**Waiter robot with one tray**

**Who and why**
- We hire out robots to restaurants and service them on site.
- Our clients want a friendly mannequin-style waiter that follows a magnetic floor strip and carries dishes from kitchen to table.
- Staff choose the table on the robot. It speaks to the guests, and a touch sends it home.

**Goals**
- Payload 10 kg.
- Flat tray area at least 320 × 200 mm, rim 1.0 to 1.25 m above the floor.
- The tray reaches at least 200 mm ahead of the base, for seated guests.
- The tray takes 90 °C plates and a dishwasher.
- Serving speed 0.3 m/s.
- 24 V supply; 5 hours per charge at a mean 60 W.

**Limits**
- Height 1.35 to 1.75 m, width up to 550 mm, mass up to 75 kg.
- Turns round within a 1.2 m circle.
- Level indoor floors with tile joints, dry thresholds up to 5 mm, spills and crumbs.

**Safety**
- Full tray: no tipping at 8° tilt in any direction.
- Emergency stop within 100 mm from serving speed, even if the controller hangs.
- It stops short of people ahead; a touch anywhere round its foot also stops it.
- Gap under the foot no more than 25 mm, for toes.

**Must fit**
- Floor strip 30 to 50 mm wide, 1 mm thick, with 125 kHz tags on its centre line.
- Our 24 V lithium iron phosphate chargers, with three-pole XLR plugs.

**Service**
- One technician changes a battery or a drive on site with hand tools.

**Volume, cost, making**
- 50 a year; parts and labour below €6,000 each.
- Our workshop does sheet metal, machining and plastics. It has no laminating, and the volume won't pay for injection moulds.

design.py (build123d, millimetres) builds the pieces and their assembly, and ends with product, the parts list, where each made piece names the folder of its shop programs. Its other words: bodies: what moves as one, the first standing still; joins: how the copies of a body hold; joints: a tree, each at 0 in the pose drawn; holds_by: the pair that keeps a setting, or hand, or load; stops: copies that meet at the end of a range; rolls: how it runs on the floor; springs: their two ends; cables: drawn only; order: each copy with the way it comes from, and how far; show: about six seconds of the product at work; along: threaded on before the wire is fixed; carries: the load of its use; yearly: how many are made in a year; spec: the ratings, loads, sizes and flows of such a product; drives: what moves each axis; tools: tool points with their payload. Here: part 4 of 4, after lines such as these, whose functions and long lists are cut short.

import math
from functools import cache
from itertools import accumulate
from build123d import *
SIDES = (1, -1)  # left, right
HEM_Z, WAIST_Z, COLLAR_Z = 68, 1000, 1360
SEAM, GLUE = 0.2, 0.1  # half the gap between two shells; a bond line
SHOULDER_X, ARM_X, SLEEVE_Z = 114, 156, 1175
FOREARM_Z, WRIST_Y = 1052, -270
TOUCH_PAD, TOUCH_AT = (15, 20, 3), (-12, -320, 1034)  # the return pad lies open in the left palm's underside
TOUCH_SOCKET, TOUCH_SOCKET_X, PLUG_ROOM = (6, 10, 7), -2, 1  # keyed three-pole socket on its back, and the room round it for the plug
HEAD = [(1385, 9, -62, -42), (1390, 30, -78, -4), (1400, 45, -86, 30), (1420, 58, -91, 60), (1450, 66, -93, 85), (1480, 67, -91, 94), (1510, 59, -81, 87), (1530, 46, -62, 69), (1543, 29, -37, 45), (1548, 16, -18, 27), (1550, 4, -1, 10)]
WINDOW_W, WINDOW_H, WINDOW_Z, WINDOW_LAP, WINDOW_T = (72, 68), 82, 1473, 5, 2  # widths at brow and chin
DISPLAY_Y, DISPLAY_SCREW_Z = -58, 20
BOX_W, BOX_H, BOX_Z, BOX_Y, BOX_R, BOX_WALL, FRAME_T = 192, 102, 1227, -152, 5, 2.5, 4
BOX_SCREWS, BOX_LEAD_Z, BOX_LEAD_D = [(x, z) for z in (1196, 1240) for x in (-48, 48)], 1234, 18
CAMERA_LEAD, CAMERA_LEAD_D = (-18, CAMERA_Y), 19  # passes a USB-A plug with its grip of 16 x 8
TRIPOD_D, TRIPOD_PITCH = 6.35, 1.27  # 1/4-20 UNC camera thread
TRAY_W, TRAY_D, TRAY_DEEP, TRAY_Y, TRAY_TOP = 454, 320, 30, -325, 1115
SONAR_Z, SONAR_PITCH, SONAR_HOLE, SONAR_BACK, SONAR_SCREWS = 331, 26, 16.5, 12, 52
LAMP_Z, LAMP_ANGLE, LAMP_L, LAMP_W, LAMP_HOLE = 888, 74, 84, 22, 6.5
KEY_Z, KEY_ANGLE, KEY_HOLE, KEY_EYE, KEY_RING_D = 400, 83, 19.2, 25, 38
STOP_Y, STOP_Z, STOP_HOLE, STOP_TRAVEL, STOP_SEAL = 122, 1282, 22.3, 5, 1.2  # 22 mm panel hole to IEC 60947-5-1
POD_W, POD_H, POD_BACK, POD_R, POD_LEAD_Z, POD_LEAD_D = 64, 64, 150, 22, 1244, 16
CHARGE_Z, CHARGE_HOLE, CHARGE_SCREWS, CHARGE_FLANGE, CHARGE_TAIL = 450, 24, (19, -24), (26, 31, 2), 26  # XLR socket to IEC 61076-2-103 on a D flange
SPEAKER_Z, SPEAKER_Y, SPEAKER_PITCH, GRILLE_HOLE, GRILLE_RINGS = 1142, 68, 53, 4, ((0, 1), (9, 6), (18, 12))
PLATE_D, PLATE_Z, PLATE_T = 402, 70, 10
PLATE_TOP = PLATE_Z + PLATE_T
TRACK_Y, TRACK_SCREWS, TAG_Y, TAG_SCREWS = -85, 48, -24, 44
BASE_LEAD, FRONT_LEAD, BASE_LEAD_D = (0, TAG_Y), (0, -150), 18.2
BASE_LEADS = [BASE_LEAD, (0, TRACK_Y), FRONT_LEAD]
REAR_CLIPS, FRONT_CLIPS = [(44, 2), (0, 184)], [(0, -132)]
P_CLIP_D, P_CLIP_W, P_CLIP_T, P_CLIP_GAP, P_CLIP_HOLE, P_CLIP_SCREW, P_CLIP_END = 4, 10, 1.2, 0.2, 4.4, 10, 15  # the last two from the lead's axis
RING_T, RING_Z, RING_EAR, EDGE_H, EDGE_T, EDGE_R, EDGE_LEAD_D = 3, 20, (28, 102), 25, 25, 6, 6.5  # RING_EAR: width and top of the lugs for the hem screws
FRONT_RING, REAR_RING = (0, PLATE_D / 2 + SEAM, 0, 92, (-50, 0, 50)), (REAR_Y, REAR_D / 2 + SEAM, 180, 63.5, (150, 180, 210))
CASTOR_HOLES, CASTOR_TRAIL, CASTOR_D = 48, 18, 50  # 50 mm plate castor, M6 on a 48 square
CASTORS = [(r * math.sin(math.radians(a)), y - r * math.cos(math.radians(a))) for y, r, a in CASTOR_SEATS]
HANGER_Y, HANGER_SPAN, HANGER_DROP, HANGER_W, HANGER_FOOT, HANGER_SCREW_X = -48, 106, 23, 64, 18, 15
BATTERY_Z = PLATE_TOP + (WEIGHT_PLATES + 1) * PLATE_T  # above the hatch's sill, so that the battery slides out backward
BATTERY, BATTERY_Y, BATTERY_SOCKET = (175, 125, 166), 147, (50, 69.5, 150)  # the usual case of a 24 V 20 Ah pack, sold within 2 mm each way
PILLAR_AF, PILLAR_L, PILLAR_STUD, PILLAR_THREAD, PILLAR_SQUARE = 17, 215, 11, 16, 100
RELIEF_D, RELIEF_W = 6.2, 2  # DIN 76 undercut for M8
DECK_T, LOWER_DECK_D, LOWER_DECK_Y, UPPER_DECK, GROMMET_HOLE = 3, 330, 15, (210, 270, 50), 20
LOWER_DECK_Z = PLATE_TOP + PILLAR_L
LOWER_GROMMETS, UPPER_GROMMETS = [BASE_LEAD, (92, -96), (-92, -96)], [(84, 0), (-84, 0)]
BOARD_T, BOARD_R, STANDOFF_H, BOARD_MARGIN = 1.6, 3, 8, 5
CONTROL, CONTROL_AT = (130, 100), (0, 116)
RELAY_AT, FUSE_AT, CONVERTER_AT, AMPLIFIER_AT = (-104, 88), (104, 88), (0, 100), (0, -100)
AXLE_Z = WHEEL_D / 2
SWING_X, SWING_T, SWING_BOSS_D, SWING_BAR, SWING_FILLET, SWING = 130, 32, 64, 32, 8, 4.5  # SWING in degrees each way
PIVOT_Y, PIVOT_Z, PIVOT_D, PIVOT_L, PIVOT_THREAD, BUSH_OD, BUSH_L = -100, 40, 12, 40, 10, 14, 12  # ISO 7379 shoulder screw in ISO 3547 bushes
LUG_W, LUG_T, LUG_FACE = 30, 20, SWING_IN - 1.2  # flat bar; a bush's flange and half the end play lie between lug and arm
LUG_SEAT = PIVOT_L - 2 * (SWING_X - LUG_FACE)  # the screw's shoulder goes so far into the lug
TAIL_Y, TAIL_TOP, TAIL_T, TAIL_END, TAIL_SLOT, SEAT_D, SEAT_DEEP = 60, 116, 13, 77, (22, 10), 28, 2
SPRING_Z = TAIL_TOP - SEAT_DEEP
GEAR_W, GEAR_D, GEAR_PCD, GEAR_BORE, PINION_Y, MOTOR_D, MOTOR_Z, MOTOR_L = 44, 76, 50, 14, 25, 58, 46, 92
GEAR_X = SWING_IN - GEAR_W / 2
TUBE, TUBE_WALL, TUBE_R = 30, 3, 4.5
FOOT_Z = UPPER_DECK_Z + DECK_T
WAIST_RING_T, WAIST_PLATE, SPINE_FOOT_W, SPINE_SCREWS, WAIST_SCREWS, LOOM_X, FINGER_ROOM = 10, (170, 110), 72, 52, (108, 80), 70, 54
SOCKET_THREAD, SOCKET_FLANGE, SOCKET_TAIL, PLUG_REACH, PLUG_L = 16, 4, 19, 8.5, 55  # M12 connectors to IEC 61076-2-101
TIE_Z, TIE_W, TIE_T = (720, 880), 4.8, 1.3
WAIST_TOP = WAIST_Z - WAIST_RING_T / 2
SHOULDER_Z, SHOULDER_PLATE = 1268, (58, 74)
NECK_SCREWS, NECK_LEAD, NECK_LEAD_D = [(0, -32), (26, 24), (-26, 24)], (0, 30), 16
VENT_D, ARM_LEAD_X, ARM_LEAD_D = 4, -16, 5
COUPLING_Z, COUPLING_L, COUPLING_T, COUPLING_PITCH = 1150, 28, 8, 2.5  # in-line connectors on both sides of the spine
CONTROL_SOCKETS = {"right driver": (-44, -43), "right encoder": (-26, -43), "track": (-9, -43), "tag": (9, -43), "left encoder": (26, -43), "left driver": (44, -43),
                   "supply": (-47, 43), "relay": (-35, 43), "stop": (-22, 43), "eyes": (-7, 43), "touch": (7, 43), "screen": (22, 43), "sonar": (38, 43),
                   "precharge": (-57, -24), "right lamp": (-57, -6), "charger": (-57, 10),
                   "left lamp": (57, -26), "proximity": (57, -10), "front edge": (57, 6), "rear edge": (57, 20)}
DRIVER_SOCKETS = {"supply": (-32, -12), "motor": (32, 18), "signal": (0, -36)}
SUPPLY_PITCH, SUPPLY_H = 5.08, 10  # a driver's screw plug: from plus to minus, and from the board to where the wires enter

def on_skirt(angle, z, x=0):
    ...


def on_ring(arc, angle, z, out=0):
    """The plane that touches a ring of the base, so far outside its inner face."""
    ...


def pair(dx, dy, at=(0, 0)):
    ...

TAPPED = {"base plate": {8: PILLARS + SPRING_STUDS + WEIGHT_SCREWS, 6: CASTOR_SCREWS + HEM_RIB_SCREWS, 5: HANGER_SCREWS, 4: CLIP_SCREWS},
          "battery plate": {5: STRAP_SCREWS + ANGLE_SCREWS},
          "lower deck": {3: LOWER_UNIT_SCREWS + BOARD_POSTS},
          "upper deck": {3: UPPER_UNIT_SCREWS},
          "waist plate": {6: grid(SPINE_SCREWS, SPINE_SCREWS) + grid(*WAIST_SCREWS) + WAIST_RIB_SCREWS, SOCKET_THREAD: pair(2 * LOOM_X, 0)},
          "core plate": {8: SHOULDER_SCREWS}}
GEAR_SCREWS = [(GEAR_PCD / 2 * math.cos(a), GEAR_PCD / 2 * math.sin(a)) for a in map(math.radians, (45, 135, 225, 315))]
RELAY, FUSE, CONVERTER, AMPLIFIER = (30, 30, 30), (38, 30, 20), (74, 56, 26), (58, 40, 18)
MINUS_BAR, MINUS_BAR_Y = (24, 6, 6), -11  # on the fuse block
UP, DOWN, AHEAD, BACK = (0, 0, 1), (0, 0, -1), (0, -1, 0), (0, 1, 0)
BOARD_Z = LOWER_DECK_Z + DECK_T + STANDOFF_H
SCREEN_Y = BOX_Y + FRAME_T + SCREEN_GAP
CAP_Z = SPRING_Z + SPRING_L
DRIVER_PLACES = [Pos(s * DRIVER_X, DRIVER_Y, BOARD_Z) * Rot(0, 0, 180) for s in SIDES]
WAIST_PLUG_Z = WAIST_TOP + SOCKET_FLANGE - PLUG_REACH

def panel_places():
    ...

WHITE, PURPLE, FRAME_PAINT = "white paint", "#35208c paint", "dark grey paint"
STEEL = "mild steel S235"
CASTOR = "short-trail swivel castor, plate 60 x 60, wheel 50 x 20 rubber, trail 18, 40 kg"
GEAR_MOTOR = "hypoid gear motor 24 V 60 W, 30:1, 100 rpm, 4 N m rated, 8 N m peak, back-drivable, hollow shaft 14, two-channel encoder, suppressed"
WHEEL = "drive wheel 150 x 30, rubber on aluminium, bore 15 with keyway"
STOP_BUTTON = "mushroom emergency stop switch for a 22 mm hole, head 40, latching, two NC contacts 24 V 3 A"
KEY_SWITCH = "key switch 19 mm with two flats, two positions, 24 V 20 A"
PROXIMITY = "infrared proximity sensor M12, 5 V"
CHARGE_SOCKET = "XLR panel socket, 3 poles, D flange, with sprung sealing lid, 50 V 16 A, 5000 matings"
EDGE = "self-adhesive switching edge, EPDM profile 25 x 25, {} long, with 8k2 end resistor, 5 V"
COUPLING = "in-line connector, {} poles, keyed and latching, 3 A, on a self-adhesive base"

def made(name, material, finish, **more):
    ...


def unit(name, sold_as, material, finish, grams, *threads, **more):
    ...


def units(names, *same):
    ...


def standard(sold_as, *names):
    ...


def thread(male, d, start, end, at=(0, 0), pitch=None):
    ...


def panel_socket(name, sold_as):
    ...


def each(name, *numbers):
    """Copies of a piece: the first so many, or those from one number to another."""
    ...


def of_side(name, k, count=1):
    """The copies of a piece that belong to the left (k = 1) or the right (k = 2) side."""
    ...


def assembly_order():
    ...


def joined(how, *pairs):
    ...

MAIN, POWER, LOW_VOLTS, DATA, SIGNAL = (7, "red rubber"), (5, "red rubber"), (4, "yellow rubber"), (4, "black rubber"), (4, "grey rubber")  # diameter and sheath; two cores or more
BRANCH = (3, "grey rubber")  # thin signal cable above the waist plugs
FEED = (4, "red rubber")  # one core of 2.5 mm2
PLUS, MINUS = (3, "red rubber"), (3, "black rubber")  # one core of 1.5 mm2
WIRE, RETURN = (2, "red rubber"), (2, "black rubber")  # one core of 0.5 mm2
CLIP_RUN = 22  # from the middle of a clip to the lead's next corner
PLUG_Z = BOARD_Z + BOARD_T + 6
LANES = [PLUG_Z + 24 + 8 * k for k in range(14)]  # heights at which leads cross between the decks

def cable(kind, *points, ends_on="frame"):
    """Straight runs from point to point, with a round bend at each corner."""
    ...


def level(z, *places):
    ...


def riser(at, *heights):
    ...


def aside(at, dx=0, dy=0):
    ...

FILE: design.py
def loom():
    proximity, key_switch, charge, _ = panel_places()
    behind = lambda place, *depths, at=(0, 0): [place.from_local_coords((*at, -depth)) for depth in depths]
    control = lambda name, lane: riser(aside(CONTROL_AT, *CONTROL_SOCKETS[name]), PLUG_Z, LANES[lane])
    driver = lambda s, name, lane: riser(tuple((DRIVER_PLACES[s < 0] * Pos(*DRIVER_SOCKETS[name])).position)[:2], PLUG_Z, LANES[lane])
    supply = lambda s, pole, lane: riser(aside(driver(s, "supply", lane)[0], 0, -pole * SUPPLY_PITCH / 2), BOARD_Z + BOARD_T + SUPPLY_H, LANES[lane])
    relay = lambda dx, dy, lane: riser(aside(RELAY_AT, dx, dy), LOWER_DECK_Z + DECK_T + RELAY[2] + 6, LANES[lane])
    fuse = lambda dx, lane, dy=0: riser(aside(FUSE_AT, dx, dy), LOWER_DECK_Z + DECK_T + FUSE[2] + 6, LANES[lane])
    converter = lambda dx, z, dy=0: riser(aside(CONVERTER_AT, dx, dy), FOOT_Z + CONVERTER[2] + 6, z)
    amplifier = lambda dx, z: riser(aside(AMPLIFIER_AT, dx), FOOT_Z + AMPLIFIER[2] + 6, z)
    deck = lambda s, degrees, lane, z: riser(aside(UPPER_GROMMETS[s < 0], *tuple(Vector(4.7, 0).rotate(Axis.Z, degrees))[:2]), LANES[lane], z)
    column = lambda s, y, dx, dy: [*riser((s * (TUBE / 2 + 2.2), y), TIE_Z[0] - 40, TIE_Z[1] + 20 - 3 * dx), *riser((s * LOOM_X + dx, dy), WAIST_TOP - 45 - 3 * dx, WAIST_TOP - SOCKET_TAIL)]
    plug = lambda s, dx, dy, z: riser((s * LOOM_X + dx, dy), WAIST_PLUG_Z + PLUG_L, z)
    screen = lambda x, dz: [(x, -36, WAIST_Z + 150), *level(BOX_LEAD_Z + dz, (x, -36), (0, -66), (0, SCREEN_Y + 16))]
    speaker = lambda x, dz: [*riser((x, SPEAKER_Y - 16), WAIST_Z + 110 + dz, SPEAKER_Z + dz), (31, SPEAKER_Y - 16, SPEAKER_Z + dz)]
    coupling = lambda s, y, end, z: riser((s * (TUBE + COUPLING_T) / 2, y), COUPLING_Z + end * COUPLING_L / 2, z)
    battery = aside(BATTERY_SOCKET, 0, BATTERY_Y)
    motor_z, gland_z = AXLE_Z + MOTOR_Z + MOTOR_L + 10, PLATE_Z - HANGER_DROP + 6
    over_deck, under_base, lead_x = FOOT_Z + 62, PLATE_Z - 14, ARM_X + ARM_LEAD_X
    to_edge = lambda arc, far: behind(on_ring(arc, arc[2], RING_Z + EDGE_H / 2), far, 3)
    clipped = lambda clips, face, up, way: level(face + up * (P_CLIP_T + P_CLIP_D / 2), *(aside(at, 0, end * way * CLIP_RUN) for at in clips for end in (-1, 1)))
    front_run = clipped(FRONT_CLIPS, PLATE_TOP, 1, -1)
    cables = [
        # 24 V: battery, fuses, key switch, relay, drivers; charge socket; converter
        cable(MAIN, *riser(battery, BATTERY_Z + BATTERY_SOCKET[2], LANES[4]), *fuse(-7, 4)[::-1]),
        cable(FEED, *fuse(7, 10), *behind(key_switch, 75, 38, at=(0, 4.5))),
        cable(FEED, *behind(key_switch, 38, 75, at=(0, -4.5)), (RELAY_AT[0] - 7, -30, LANES[8]), *relay(-7, 2, 8)[::-1]),
        cable(PLUS, *relay(7, -3, 5), *level(LANES[5], (-70, 16), (110, 16)), *supply(1, 1, 5)[::-1]),
        cable(PLUS, *relay(0, -3, 3), *supply(-1, 1, 3)[::-1]),
        cable(POWER, *relay(-7, -4, 6), *control("precharge", 6)[::-1]),
        cable(POWER, *fuse(0, 12), *behind(charge, 75, CHARGE_TAIL, at=(-3, 0))),
        cable(PLUS, *relay(0, 3, 11), *deck(-1, 108, 11, over_deck), *converter(-7, over_deck)[::-1]),
        # Returns of both drivers and the converter to the minus bar
        cable(MINUS, *fuse(7, 1, MINUS_BAR_Y), *supply(1, -1, 1)[::-1]),
        cable(MINUS, *fuse(0, 5, MINUS_BAR_Y), *level(LANES[5], (90, 20), (-56, 20)), *supply(-1, -1, 5)[::-1]),
        cable(MINUS, *fuse(-7, 13, MINUS_BAR_Y), (104, 20, LANES[13]), *riser(UPPER_GROMMETS[0], LANES[13], over_deck + 8), *converter(-7, over_deck + 8, 4)[::-1]),
        # 12 V: control board, amplifier and relay coil
        cable(POWER, *control("supply", 12), (-84, 70, LANES[12]), *deck(-1, 36, 12, over_deck - 8), *converter(0, over_deck - 8)[::-1]),
        cable(LOW_VOLTS, *converter(7, over_deck), *level(over_deck, (32, 50), (32, -50)), *amplifier(0, over_deck)[::-1]),
        cable(LOW_VOLTS, *control("relay", 2), *relay(7, 3, 2)[::-1]),
        # Sensors under the base and in the skirt
        cable(DATA, *control("track", 1), (-12, 0, LANES[1]), *riser(aside(BASE_LEAD, -4.2, 3.6), LANES[1], LOWER_DECK_Z - 60), *riser((0, TRACK_Y), PLATE_TOP + 60, gland_z)),
        cable(DATA, *control("tag", 0), (12, 0, LANES[0]), *riser((0, TAG_Y), LANES[0], gland_z)),
        cable(SIGNAL, *control("sonar", 8), *level(LANES[8], (20, 100), (20, -80)), *behind(on_skirt(0, SONAR_Z), 50, SONAR_BACK + 8)),
        cable(SIGNAL, *control("proximity", 7), (75, 70, LANES[7]), *deck(1, -90, 7, FOOT_Z + 80), *riser((0, -24), FOOT_Z + 130, behind(proximity, 100)[0].Z), *behind(proximity, 34)),
        cable(SIGNAL, *control("charger", 11), *behind(charge, 65, CHARGE_TAIL, at=(3, 0))),
        cable(SIGNAL, *control("front edge", 4), *riser(aside(BASE_LEAD, 1.5, -5), LANES[4], LOWER_DECK_Z - 30), (*front_run[0][:2], PLATE_TOP + 60),
              *front_run, (*front_run[-1][:2], under_base), *to_edge(FRONT_RING, 20)),
        cable(SIGNAL, *control("rear edge", 3), *riser(aside(BASE_LEAD, 5, -1), LANES[3], under_base), *clipped(REAR_CLIPS, PLATE_Z, -1, 1),
              *to_edge(REAR_RING, 30)),
        # Up the column to the two waist sockets
        cable(DATA, *control("screen", 11), (28, 20, LANES[11]), *deck(1, 180, 11, FOOT_Z + 110), *column(1, 2.2, -3, 2.2)),
        cable(SIGNAL, *control("touch", 9), (14, 30, LANES[9]), *deck(1, 90, 9, FOOT_Z + 120), *column(1, 6.6, 3, 2.2)),
        cable(SIGNAL, *amplifier(-7, FOOT_Z + 150), (36, -40, FOOT_Z + 160), *column(1, -6.6, 3, -2.2)),
        cable(SIGNAL, *amplifier(7, FOOT_Z + 130), (48, -22, FOOT_Z + 145), *column(1, -2.2, -3, -2.2)),
        cable(LOW_VOLTS, *control("stop", 9), (-28, 20, LANES[9]), *deck(-1, -36, 9, FOOT_Z + 110), *column(-1, 2.2, 0, 2.2)),
        cable(SIGNAL, *control("eyes", 7), (-22, 8, LANES[7]), *deck(-1, -108, 7, FOOT_Z + 110), *column(-1, -2.2, 0, -2.2)),
        # From the waist plugs to screen, loudspeaker, left hand, stop button and head; the camera hangs on the screen
        cable(BRANCH, *plug(1, -1.6, -1.6, WAIST_Z + 70), *screen(36, 2.5)),
        cable(BRANCH, *plug(1, 1.6, -1.6, WAIST_Z + 70), *screen(55, -2.5)),
        cable(WIRE, *plug(1, -1.1, 1.1, WAIST_Z + 80), *speaker(55, 4)),
        cable(RETURN, *plug(1, -2.6, 2.6, WAIST_Z + 70), *speaker(51, -4)),
        cable(BRANCH, *plug(1, 1.6, 1.6, WAIST_Z + 70), *coupling(1, 0, -1, COUPLING_Z - 40)[::-1]),
        cable(BRANCH, *coupling(1, 0, 1, SHOULDER_Z - 44), (lead_x, 0, SHOULDER_Z - 44), (lead_x, 0, FOREARM_Z + 30), (lead_x, -30, FOREARM_Z), (lead_x, WRIST_Y - 20, FOREARM_Z),
              *riser((ARM_X + TOUCH_AT[0] + TOUCH_SOCKET_X, TOUCH_AT[1]), FOREARM_Z + 2, TOUCH_AT[2] + TOUCH_PAD[2] / 2 + TOUCH_SOCKET[2])),
        *(cable(BRANCH, *plug(-1, 1.8, dy, WAIST_Z + 70), *coupling(-1, 2 * dy, -1, COUPLING_Z - 40)[::-1]) for dy in (1.6, -1.6)),
        *(cable(BRANCH, *coupling(-1, y, 1, POD_LEAD_Z - 60), (x - 30, 24, POD_LEAD_Z - 20), *level(POD_LEAD_Z, (x, 56), (x, STOP_Y - 19))) for x, y in ((-4, 3.2), (4, -3.2))),
        cable(SIGNAL, *plug(-1, -1.6, 0, WAIST_Z + 110), *riser((-58, 22), SHOULDER_Z - 70, SHOULDER_Z + 30), *riser(NECK_LEAD, SHOULDER_Z + 30, WINDOW_Z), (0, DISPLAY_Y + 9, WINDOW_Z)),
        cable(SIGNAL, (CAMERA_LEAD[0], SCREEN_Y + 16, BOX_LEAD_Z), *riser(CAMERA_LEAD, BOX_LEAD_Z, BOX_Z + BOX_H / 2))]
    for s, side in zip(SIDES, ("left", "right")):
        way, lamp, lamp_lane = LOWER_GROMMETS[1 + (s < 0)], on_skirt(s * LAMP_ANGLE, LAMP_Z), 6 if s > 0 else 10
        to_motor = lambda dx, lane: [*riser(aside(way, s * dx), LANES[lane], motor_z), (s * (GEAR_X + dx), PINION_Y - 25, motor_z)]
        cables += [
            cable(POWER, *driver(s, "motor", 1), *level(LANES[1], (s * 66, 4), (s * 35, -14), (s * 35, -66)), *to_motor(-3, 1), ends_on="cradle"),
            cable(DATA, *control(f"{side} encoder", 2), (s * 28, -82, LANES[2]), *to_motor(3, 2), ends_on="cradle"),
            cable(DATA, *control(f"{side} driver", 0), *driver(s, "signal", 0)[::-1]),
            cable(SIGNAL, *control(f"{side} lamp", lamp_lane), (s * 90, 50, LANES[lamp_lane]), *deck(s, 90 - 90 * s, lamp_lane, FOOT_Z + 200), *behind(lamp, 40, 10))]
    return cables

DRIVES = ((1, 1, "left"), (2, -1, "right"))  # copy number, side, name
CASTOR_NAMES = [f"{pair_name} {side}" for pair_name in ("front", "side", "rear") for _, _, side in DRIVES]

product = {
    "name": "Restaurant waiter serving robot",
    "yearly": 50,
    "pieces": {
        **made("Base plate", STEEL, FRAME_PAINT, threads=[thread(False, 8, PLATE_T, 0, at) for at in TAPPED["base plate"][8]]),
        **made("Counterweight", STEEL, FRAME_PAINT), **made("Battery plate", STEEL, FRAME_PAINT), **made("Tray pad", "aluminium 5052-H32", "aluminium"),
        **made("Front ring", STEEL, "black paint"), **made("Rear ring", STEEL, "black paint"), **made("Hem pad", "rubber NR", "black rubber"),
        **made("Pivot lug", STEEL, FRAME_PAINT, threads=[thread(False, PIVOT_THREAD, -LUG_SEAT, -LUG_T)]),
        **made("Sensor hanger", "aluminium 5052-H32", "aluminium"), **made("Swing arm", "aluminium 6061-T6", "aluminium"),
        **made("Cross bar", STEEL, "zinc steel"), **made("Bump pad", "rubber NR", "black rubber"),
        **made("Axle", "steel C45", "blackened steel"), **made("Bearing spacer", "aluminium 6061-T6", "aluminium"), **made("Axle shield", STEEL, "zinc steel"),
        **made("Wheel cap", STEEL, "zinc steel"),
        **made("Spring", "stainless steel 304", "stainless steel"), **made("Spring cap", "aluminium 6061-T6", "aluminium"), **made("Buffer", "rubber NR", "black rubber"),
        **made("Battery angle", STEEL, "zinc steel"), **made("Battery strap", STEEL, "zinc steel"), **made("Battery pad", "foam", "black foam"),
        **made("Pillar", "free-cutting steel 11SMnPb30", "zinc steel", threads=[thread(True, 8, -RELIEF_W, -PILLAR_STUD), thread(False, 8, PILLAR_L, PILLAR_L - PILLAR_THREAD)]),
        **made("Lower deck", "aluminium 5052-H32", "aluminium"), **made("Upper deck", "aluminium 5052-H32", "aluminium"),
        **made("Control board", "FR4", "green"), **made("Motor driver", "FR4", "green"),
        **{key: value for name in ("Column foot", "Column", "Waist plate", "Spine foot", "Spine", "Shoulder bar", "Shoulder plate", "Neck post", "Neck plate",
                                   "Arm core", "Core plate", "Tray web", "Tray plate") for key, value in made(name, STEEL, FRAME_PAINT).items()},
        **made("Front post", "aluminium 6061-T6", "aluminium"), **made("Back post", "aluminium 6061-T6", "aluminium"), **made("Skirt post", "aluminium 6061-T6", "aluminium"),
        **made("Post pad", "rubber NR", "black rubber"),
        **made("Skirt front", "ABS", WHITE), **made("Skirt back", "ABS", WHITE), **made("Hatch", "ABS", WHITE), **made("Seam rib", "ABS", "white plastic"),
        **made("Waist ring", "ABS", "white plastic"), **made("Hatch frame", "PA12", "white plastic"), **made("Sonar holder", "PA12", "white plastic"),
        **made("Hem rib", "ABS", "white plastic"), **made("Waist rib", "ABS", "white plastic"), **made("Key holder", "PA12", "white plastic"), **made("Charge holder", "PA12", "white plastic"),
        **made("Torso rib", "ABS", "black plastic"), **made("Stop pod", "PA12", PURPLE), **made("Mouth lens", "acrylic", "#dfe6ff plastic"),
        **made("Torso front", "ABS", PURPLE), **made("Torso back", "ABS", PURPLE), **made("Speaker mount", "PA12", "white plastic"),
        **made("Chest box", "PA12", WHITE), **made("Screen frame", "PA12", WHITE), **made("Screen gasket", "foam", "black foam"),
        **made("Left upper arm", "PA12", PURPLE), **made("Right upper arm", "PA12", PURPLE), **made("Forearm left half", "PA12", WHITE), **made("Forearm right half", "PA12", WHITE),
        **made("Left hand", "PA12", WHITE), **made("Right hand", "PA12", WHITE), **made("Head", "PA12", WHITE), **made("Head cover", "PA12", WHITE),
        **made("Face plate", "PA12", "#0a0d1a paint"), **made("Eye lens", "acrylic", "#45b0ff plastic"),
        **made("Tray", "copolyester", "white plastic"),  # the high-heat food grade: it bears 100 C and a dishwasher
        **unit("Castor plate", CASTOR, "zinc steel", "zinc steel", 86), **unit("Castor fork", CASTOR, "zinc steel", "zinc steel", 93), **unit("Castor wheel", CASTOR, "rubber", "grey", 33),
        **unit("Gear motor", GEAR_MOTOR, "aluminium and steel", "grey paint", 2100,
               *(thread(False, 5, s * GEAR_W / 2, s * (GEAR_W / 2 - 13), at) for s in SIDES for at in GEAR_SCREWS)),
        **unit("Gear motor output", GEAR_MOTOR, "steel", "steel", 100),
        **unit("Wheel hub", WHEEL, "aluminium", "aluminium", 440), **unit("Tyre", WHEEL, "rubber", "black rubber", 175),
        **unit("Pivot screw", "shoulder screw 12 x 40, M10, ISO 7379, 12.9", "alloy steel 12.9", "blackened steel", 57.9, thread(True, PIVOT_THREAD, -3, -16)),
        **unit("Pivot bush", "flanged composite bush 12 x 14 x 12, flange 20", "steel and PTFE", "steel", 5),
        **unit("Circlip", "shaft circlip DIN 471 15 x 1, groove 14.3 x 1.1", "spring steel", "blackened steel", 0.7, flexible=True),
        **unit("Parallel key", "round-ended key to DIN 6885, 5 square, 20 long", "steel C45", "steel", 3.7),
        **unit("Hem rib sleeve", "plain steel spacer, outside 8, for M6, 16 long", "zinc steel", "zinc steel", 2.5),
        **unit("Waist sleeve", "plain steel spacer, outside 8, for M6, 10 long", "zinc steel", "zinc steel", 1.6),
        **units(("Torso sleeve", "Skirt sleeve", "Hem sleeve"), "plain steel spacer, outside 8, for M6, 6 long", "zinc steel", "zinc steel", 1),
        **units(("Spine sleeve", "Column sleeve"), "plain steel spacer, outside 10, for M6, 30 long", "steel", "steel", 11),
        **units(("Torso washer", "Skirt washer", "Hem rib washer"), "large or penny washer ISO7093 M6, 18 x 1.6, zinc steel", "zinc steel", "zinc steel", 2.8),
        **unit("Hem washer", "large or penny washer M6, 25 x 1.5, zinc steel", "zinc steel", "zinc steel", 5.4),
        **unit("Tray nut", "hexagon flange nut DIN 6923 M5, serrated", "zinc steel", "zinc steel", 2.1, thread(False, 5, 0, 5)),
        **unit("Front switching edge", EDGE.format(660), "rubber", "black rubber", 335), **unit("Rear switching edge", EDGE.format(710), "rubber", "black rubber", 360),
        **unit("Hem nut", "hexagon weld nut DIN 929 M6", "steel", "steel", 3, thread(False, 6, 0, 5)),
        **unit("Cable bush", "flanged plain bush 16 x 18 x 12, flange 24, plastic", "pa6", "grey plastic", 1.2),
        **unit("Cable clip", "nylon P-clip 4 mm, 10 wide, M4, black", "pa6", "black plastic", 0.55, flexible=True),
        **unit("Cable tie", "nylon tie wrap, 4.8 wide and 200 long, 220 N", "pa66", "white plastic", 1.5),
        **panel_socket("Chest socket", "circular connector M12 A, 12 pins, panel, front mount, 30 V, 1.5 A"),
        **panel_socket("Stop and eyes socket", "circular connector M12 A, 8 pins, panel, front mount, 30 V, 2 A"),
        **unit("Chest plug", "cable plug M12 A with 12 pins, gland 6 to 8, 30 V 1.5 A", "pa66", "black plastic", 23, thread(True, 12, 0, PLUG_REACH, pitch=1)),
        **unit("Stop and eyes plug", "circular cable plug M12 A, 8 pins, straight, 30 V, 2 A", "pa66", "black plastic", 23, thread(True, 12, 0, PLUG_REACH, pitch=1)),
        **unit("Camera screw", "socket cap screw 1/4-20 UNC x 3/8", "steel", "blackened steel", 5, thread(True, TRIPOD_D, 0, -9.5, pitch=TRIPOD_PITCH)),
        **unit("Grommet", "push-in rubber cable bush, hole 20, bore 15, for 3 mm sheet", "rubber", "black rubber", 2, flexible=True),
        **unit("Standoff", "brass board spacer M3, 8 high, stud 6 long", "brass", "brass", 1.7, thread(True, 3, 0, -6), thread(False, 3, STANDOFF_H, STANDOFF_H - 6)),
        **unit("Battery", "LiFePO4 battery pack 24 V 20 Ah with protection board and thermistor", "cells in an ABS case", "#27408b plastic", 5200),
        **unit("Battery liner", "self-adhesive EPDM sponge strip, half round 20 x 8, flocked, 140 long", "foam", "black foam", 4),
        **unit("Arm lead connector", COUPLING.format(3), "pa66", "black plastic", 3), **unit("Stop lead connector", COUPLING.format(4), "pa66", "black plastic", 3),
        **unit("Drive relay", "power relay, coil 12 V, contact 30 A at 28 V DC", "pa6", "black plastic", 40),
        **unit("Fuse block", "two-way blade fuse block with a 15 A main fuse, a 4 A charger fuse and a minus bar", "pa6", "black plastic", 52),
        **unit("Converter", "DC-DC converter 24 V to 12 V, 5 A", "aluminium", "aluminium", 210),
        **unit("Amplifier", "audio amplifier module 12 V 5 W", "abs", "black plastic", 45),
        **unit("Track sensor", "magnetic track sensor 160 mm, 12 V", "aluminium", "black plastic", 150, *(thread(False, 4, 0, -9, at) for at in pair(TRACK_SCREWS, 0))),
        **unit("Tag reader", "RFID tag reader 125 kHz, 5 V", "abs", "grey plastic", 80, *(thread(False, 4, 0, -9, at) for at in pair(TAG_SCREWS, 0))),
        **unit("Ultrasonic sensor", "ultrasonic distance sensor module 40 kHz, 5 V", "FR4", "black plastic", 10),
        **unit("Proximity sensor", PROXIMITY, "pa6", "black plastic", 12, thread(True, 12, 0, -34, pitch=1)),
        **unit("Proximity sensor nut", PROXIMITY, "pa6", "black plastic", 1, thread(False, 12, 0, -4, pitch=1)),
        **unit("Marker lamp", "self-adhesive LED marker lamp 12 V 0.5 W", "acrylic", "#c01830 plastic", 12),
        **unit("Key switch", KEY_SWITCH, "zinc", "chrome", 42, thread(True, 19, 0, -30, pitch=1)), **unit("Key", KEY_SWITCH, "brass", "chrome", 14),
        **unit("Key switch nut", KEY_SWITCH, "zinc", "zinc steel", 5, thread(False, 19, 0, -4, pitch=1)),
        **unit("Key ring", "wire key ring 38 mm", "spring steel", "blackened steel", 2),
        **unit("Charge socket", CHARGE_SOCKET, "zinc", "nickel", 33),
        **unit("Stop button", STOP_BUTTON, "pa6", "yellow plastic", 14, thread(True, 22, -0.5, -13, pitch=1.5)), **unit("Stop button head", STOP_BUTTON, "pa6", "red plastic", 14),
        **unit("Stop button nut", STOP_BUTTON, "pa6", "grey plastic", 4, thread(False, 22, 0, -4, pitch=1.5)), **unit("Stop button contacts", STOP_BUTTON, "pa6", "grey plastic", 28),
        **unit("Stop button seal", STOP_BUTTON, "rubber", "black rubber", 0.5),
        **unit("Speaker", "square-framed 2.5 inch loudspeaker, 8 ohm 5 W", "steel and ferrite", "zinc steel", 130),
        **unit("Touch screen", "6.5 inch touch screen computer with WiFi, 12 V 8 W", "glass and abs", "#0b0d12 plastic", 260),
        **unit("Camera", "USB camera with microphone, 5 V", "abs", "black plastic", 55, thread(False, TRIPOD_D, 0, 9, pitch=TRIPOD_PITCH)),
        **unit("Eye display", "LED matrix display with controller, 5 V 1 W", "FR4", "black plastic", 28),
        **unit("Touch pad", "sealed self-adhesive capacitive touch key, 5 V", "FR4", "white plastic", 2),
        **unit("Stole", "printed polyester stole 1800 x 500, hemmed", "fabric", "#b8a2ac fabric", 110),
        **standard("BEARING 6202", "Bearing inner ring", "Bearing outer ring"),
        **standard("ISO4762 M4x8", "Sensor screw"), **standard("ISO4762 M5x10", "Hanger screw", "Battery screw"),
        **standard("ISO4762 M5x14", "Neck screw"), **standard("ISO4762 M5x45", "Motor screw"),
        **standard("ISO4762 M6x10", "Castor screw"), **standard("ISO4762 M6x12", "Spine screw"), **standard("ISO4762 M6x16", "Wheel screw with locking patch"),
        **standard("ISO4762 M6x18", "Waist screw"), **standard("ISO7089 M6", "Waist washer"), **standard("ISO4762 M8x50", "Counterweight screw"),
        **standard("ISO4762 M6x25", "Hem rib screw"), **standard("ISO4762 M6x40", "Skirt post screw"), **standard("ISO2338 6x14", "Shoulder dowel"),
        **standard("TAPPING 2.9x13", "Pod screw", "Charge socket screw"),
        **standard("STUD M5x12", "Tray stud"),
        **standard("ISO4762 M8x14", "Shoulder screw"), **standard("ISO4762 M8x25", "Foot screw"), **standard("ISO4017 M8x120", "Spring bolt"),
        **standard("ISO7380 M4x10", "Hatch screw", "Ring screw", "Clip screw"), **standard("ISO7380 M4x16", "Box screw"), **standard("ISO7380 M8x30", "Cross bar screw with locking patch"),
        **standard("ISO7380 M6x16", "Torso screw", "Skirt screw", "Hem screw"), **standard("ISO7045 M3x6", "Board screw", "Unit screw"),
        **standard("TAPPING 2.9x8", "Sonar screw", "Speaker screw"), **standard("TAPPING 2.9x9.5", "Display screw", "Cover screw", "Screen screw", "Frame screw"),
        **standard("ISO7040 M8", "Spring nut"), **standard("ISO10511 M4", "Box nut"), **standard("ROD M6x50", "Post stud"),
        **standard("INSERT M4x6", "Hatch insert"), **standard("INSERT M5x8", "Neck insert")},
    "bodies": {
        "frame": ["Base plate-1"],
        "cradle": ["Cross bar-1", *(copy for name in ("Swing arm", "Gear motor", "Axle shield", "Cross bar screw with locking patch") for copy in each(name, 2)),
                   *each("Pivot bush", 4), *each("Bearing outer ring", 4), *each("Motor screw", 8)],
        **{f"{side} wheel": [f"Axle-{k}", f"Gear motor output-{k}", f"Bearing spacer-{k}", f"Circlip-{k}", f"Wheel hub-{k}", f"Tyre-{k}", f"Wheel cap-{k}", f"Wheel screw with locking patch-{k}",
                             *of_side("Parallel key", k, 2), *of_side("Bearing inner ring", k, 2)] for k, _, side in DRIVES},
        **{f"{name} fork": [f"Castor fork-{k}"] for k, name in enumerate(CASTOR_NAMES, 1)},
        **{f"{name} castor": [f"Castor wheel-{k}"] for k, name in enumerate(CASTOR_NAMES, 1)},
        "stop head": ["Stop button head-1"], "key": ["Key-1", "Key ring-1"]},
    "joins": [
        # Screws of frame and drives go in with medium thread lock, unless they have a locking nut or patch; those that touch a shell stay dry, as it cracks ABS
        # MIG fillet welds, made in a jig before painting
        *joined("weld", ("Column-1", "Column foot-1"), ("Column-1", "Waist plate-1"), ("Column sleeve-1", "Column-1"),
                ("Spine-1", "Spine foot-1"), ("Spine-1", "Shoulder bar-1"), ("Neck post-1", "Shoulder bar-1"), ("Neck post-1", "Neck plate-1"),
                *((nut, "Rear ring-1") for nut in each("Hem nut", 2)), *((sleeve, "Spine-1") for sleeve in each("Spine sleeve", 2)),
                *((f"{a}-{k}", b if "-" in b else f"{b}-{k}") for k in (1, 2) for a, b in (("Pivot lug", "Base plate-1"), ("Shoulder plate", "Shoulder bar-1"),
                                                                                        ("Core plate", "Arm core"), ("Tray web", "Arm core"), ("Tray web", "Tray plate")))),
        *joined("press", *((f"Pivot bush-{n}", f"Swing arm-{(n + 1) // 2}") for n in range(1, 5)), *((f"Bearing inner ring-{n}", f"Axle-{(n + 1) // 2}") for n in range(1, 5)),
                *((f"Tray stud-{n}", f"Tray pad-{(n + 1) // 2}") for n in range(1, 5)), *((f"Shoulder dowel-{n}", f"Shoulder plate-{(n + 1) // 2}") for n in range(1, 5))),
        # The inserts are melted in with a hot iron, not pressed cold
        *joined("press", *((insert, "Hatch frame-1") for insert in each("Hatch insert", 4)), *((insert, "Head-1") for insert in each("Neck insert", 3))),
        *joined("tie", *((tie, "Column-1") for tie in each("Cable tie", 2))),

        # Methacrylate adhesive on scuffed faces of the shells and under the tray, contact adhesive on rubber and foam; lamps, switching edges, liners, connectors and touch pad bring their own tape
        *joined("glue", ("Front switching edge-1", "Front ring-1"), ("Rear switching edge-1", "Rear ring-1"), ("Post pad-5", "Skirt post-1"), ("Mouth lens-1", "Face plate-1"),
                ("Hatch frame-1", "Skirt back-1"), ("Charge holder-1", "Skirt back-1"), ("Sonar holder-1", "Skirt front-1"), ("Speaker mount-1", "Torso back-1"),
                ("Face plate-1", "Head-1"), ("Screen gasket-1", "Screen frame-1"), ("Touch pad-1", "Left hand-1"), ("Arm lead connector-1", "Spine-1"), ("Stop lead connector-1", "Spine-1"),
                *((bush, "Base plate-1") for bush in each("Cable bush", len(BASE_LEADS))), *((liner, f"Battery strap-{k}") for k in (1, 2) for liner in of_side("Battery liner", k, 3)),
                *((inner, "Skirt front-1") for inner in ("Seam rib-1", "Seam rib-2", "Hem rib-1", "Waist rib-1", "Key holder-1")),
                *((a, b) for k, _, side in DRIVES for a, b in (
                    (f"Marker lamp-{k}", "Skirt front-1"), (f"Eye lens-{k}", "Face plate-1"), (f"Battery pad-{k}", f"Battery angle-{k}"), (f"Buffer-{k}", "Base plate-1"),
                    (f"Bump pad-{k}", "Base plate-1"), (f"Hem pad-{k}", "Rear ring-1"), (f"Torso rib-{k}", "Torso front-1"),
                    (f"Post pad-{k}", f"Front post-{k}"), (f"Post pad-{k + 2}", f"Back post-{k}"), ("Tray-1", f"Tray pad-{k}"),
                    (f"Forearm left half-{k}", f"Arm core-{k}"), (f"Forearm right half-{k}", f"Forearm left half-{k}"),
                    (f"{side.title()} upper arm-1", f"Forearm left half-{k}"), (f"{side.title()} hand-1", f"Arm core-{k}"), (f"{side.title()} hand-1", f"Forearm left half-{k}")))),
        ["Key ring-1", "Key-1", "linked"],
        # The stole is draped round the neck and tucked round both arms: it neither lies loose nor has a knot
        *joined("rests", ("Stole-1", "Left upper arm-1"), ("Stole-1", "Right upper arm-1"))],
    "joints": [
        # The drive wheels drop below the castors only in a dip of the floor, or when the robot is lifted
        {"name": "suspension", "type": "hinge", "on": "frame", "moves": "cradle", "at": [SWING_X, PIVOT_Y, PIVOT_Z], "axis": [1, 0, 0], "range": [-SWING, SWING]},
        *({"name": f"{side} wheel", "type": "hinge", "on": "cradle", "moves": f"{side} wheel", "at": [s * SWING_X, 0, AXLE_Z], "axis": [1, 0, 0]} for _, s, side in DRIVES),
        *({"name": f"{name} swivel", "type": "hinge", "on": "frame", "moves": f"{name} fork", "at": [x, y, PLATE_Z - 6], "axis": list(UP)} for name, (x, y) in zip(CASTOR_NAMES, CASTORS)),
        *({"name": f"{name} castor", "type": "hinge", "on": f"{name} fork", "moves": f"{name} castor", "at": [x, y + CASTOR_TRAIL, CASTOR_D / 2], "axis": [1, 0, 0]}
          for name, (x, y) in zip(CASTOR_NAMES, CASTORS)),
        {"name": "stop", "type": "slide", "on": "frame", "moves": "stop head", "at": [0, STOP_Y, STOP_Z], "axis": list(DOWN),
         "range": [0, STOP_TRAVEL], "holds_by": ["Stop button head-1", "Stop button-1"]},
        {"name": "key", "type": "hinge", "on": "frame", "moves": "key", "at": list(on_skirt(KEY_ANGLE, KEY_Z).origin), "axis": list(on_skirt(KEY_ANGLE, KEY_Z).z_dir),
         "range": [0, 60], "holds_by": ["Key-1", "Key switch-1"]}],
    "stops": [{"joint": "suspension", "at": -SWING, "between": ["Swing arm-1", "Buffer-1"]}, {"joint": "suspension", "at": SWING, "between": ["Cross bar-1", "Bump pad-1"]}],
    "springs": [{"copy": f"Spring-{k}", "from": ["frame", [s * SWING_X, TAIL_Y, CAP_Z]], "to": ["cradle", [s * SWING_X, TAIL_Y, SPRING_Z]]} for k, s, _ in DRIVES],
    # The wheels have no holding brake: the robot works on level floors. Whenever the drives are cut, or the power is off, a relay's resting contact on each driver
    # closes the motor through 2.2 ohms. That halts the loaded robot from its serving speed of 0.3 m/s in about 45 mm, and still lets it be pushed slowly. 100 rpm gives 0.79 m/s
    # Ultrasonic and proximity sensor stop it short of what stands in its way; the switching edges are the last resort, and have 13 to 16 mm to give before the hem
    "drives": [{"joint": f"{side} wheel", "by": [f"Gear motor-{k}", f"Gear motor output-{k}"], "rated": 4, "peak": 8, "speed": 600} for k, _, side in DRIVES],
    "rolls": {"along": list(AHEAD), "wheels": [*([f"{side} wheel", f"Tyre-{k}"] for k, _, side in DRIVES), *([f"{name} castor", f"Castor wheel-{k}"] for k, name in enumerate(CASTOR_NAMES, 1))]},
    "tools": [{"on": "Tray-1", "at": [0, TRAY_Y, TRAY_TOP - TRAY_DEEP], "payload_kg": 10}],
    "carries": [{"on": ["Tray-1"], "newtons": 98}],
    # Supply rails
    #   24 V, 15 A fuse: battery, fuse and key switch in 2.5 mm2, then in 1.5 mm2 the converter and, through the drive relay, both motor drivers (3.5 A rated, 7 A peak each)
    #     Fuse, key switch and relay lie in the plus core. Each driver and the converter has its own return of 1.5 mm2 to the fuse block's minus bar, and so to the battery;
    #     the converter's minus is common to its input and output
    #     Both sides of the relay's contact go to the control board, which measures them: it fills the drivers' capacitors through 47 ohms before the relay closes,
    #     does not start on a welded contact, shows the battery's charge on the screen, and sends the robot home when it is low
    #   24 V, 4 A fuse: charge socket, for a 3 A LiFePO4 charger that stands by the wall; its third pole keeps the drives off
    #   12 V, 5 A: converter behind the key switch; control board, screen, track sensor, marker lamps, amplifier, and the coils of drive and precharge relay
    #     in series with the stop button's first contact. The brake relays' coils hang on their drivers' 24 V, and are switched by the control board
    #   5 V, 1 A: regulator on the control board; controller, encoders, tag reader, ultrasonic and proximity sensors, switching edges, touch pad, eye display; the camera hangs on the screen's USB
    #     A watchdog holds drive and brake relays in and lets the four PWM lines through. It lets go at once if the stop button's second contact opens, or an edge is pressed
    #     or its lead broken, whatever the controller does; and 45 ms after the controller's last pulse
    #   Each motor hangs on its own driver; encoders, sensors, switching edges, stop button and charger contact are inputs of the control board
    #   On the boards each pin-out has a plug of its own series, pitch or pole count: a lead fits only where it does no electrical harm
    #     Left and right leads of one kind share a plug, so each carries a label with its side
    #   The leads to the skirt stay on the frame, and plug in at each lamp, sensor and switch
    #   Everything above the waist hangs on two M12 plugs. Screen, loudspeaker, eye display and touch pad have keyed sockets; the leads of left arm and stop button part on the spine
    #   The leads of one plug share a sheath as far as they run together; here each is drawn by itself
    "cables": loom(),
    "order": assembly_order(),
    "show": [{"move": {"key": 60}, "seconds": 0.4}, {"light": True, "seconds": 0.3}, {"move": {"roll": 600}, "seconds": 2.2}, {"light": True, "seconds": 0.6},
             {"move": {"roll": 520, **{f"{name} swivel": 180 for name in CASTOR_NAMES}}, "seconds": 0.7}, {"move": {"roll": 0}, "seconds": 1.9}],
    "spec": {"size": [2 * (FRONT_RING[1] + RING_T + GLUE + EDGE_T), None, HEAD[-1][0]], "grams": 63000, "volts": 24, "watts": 60, "run_hours": 5},
}
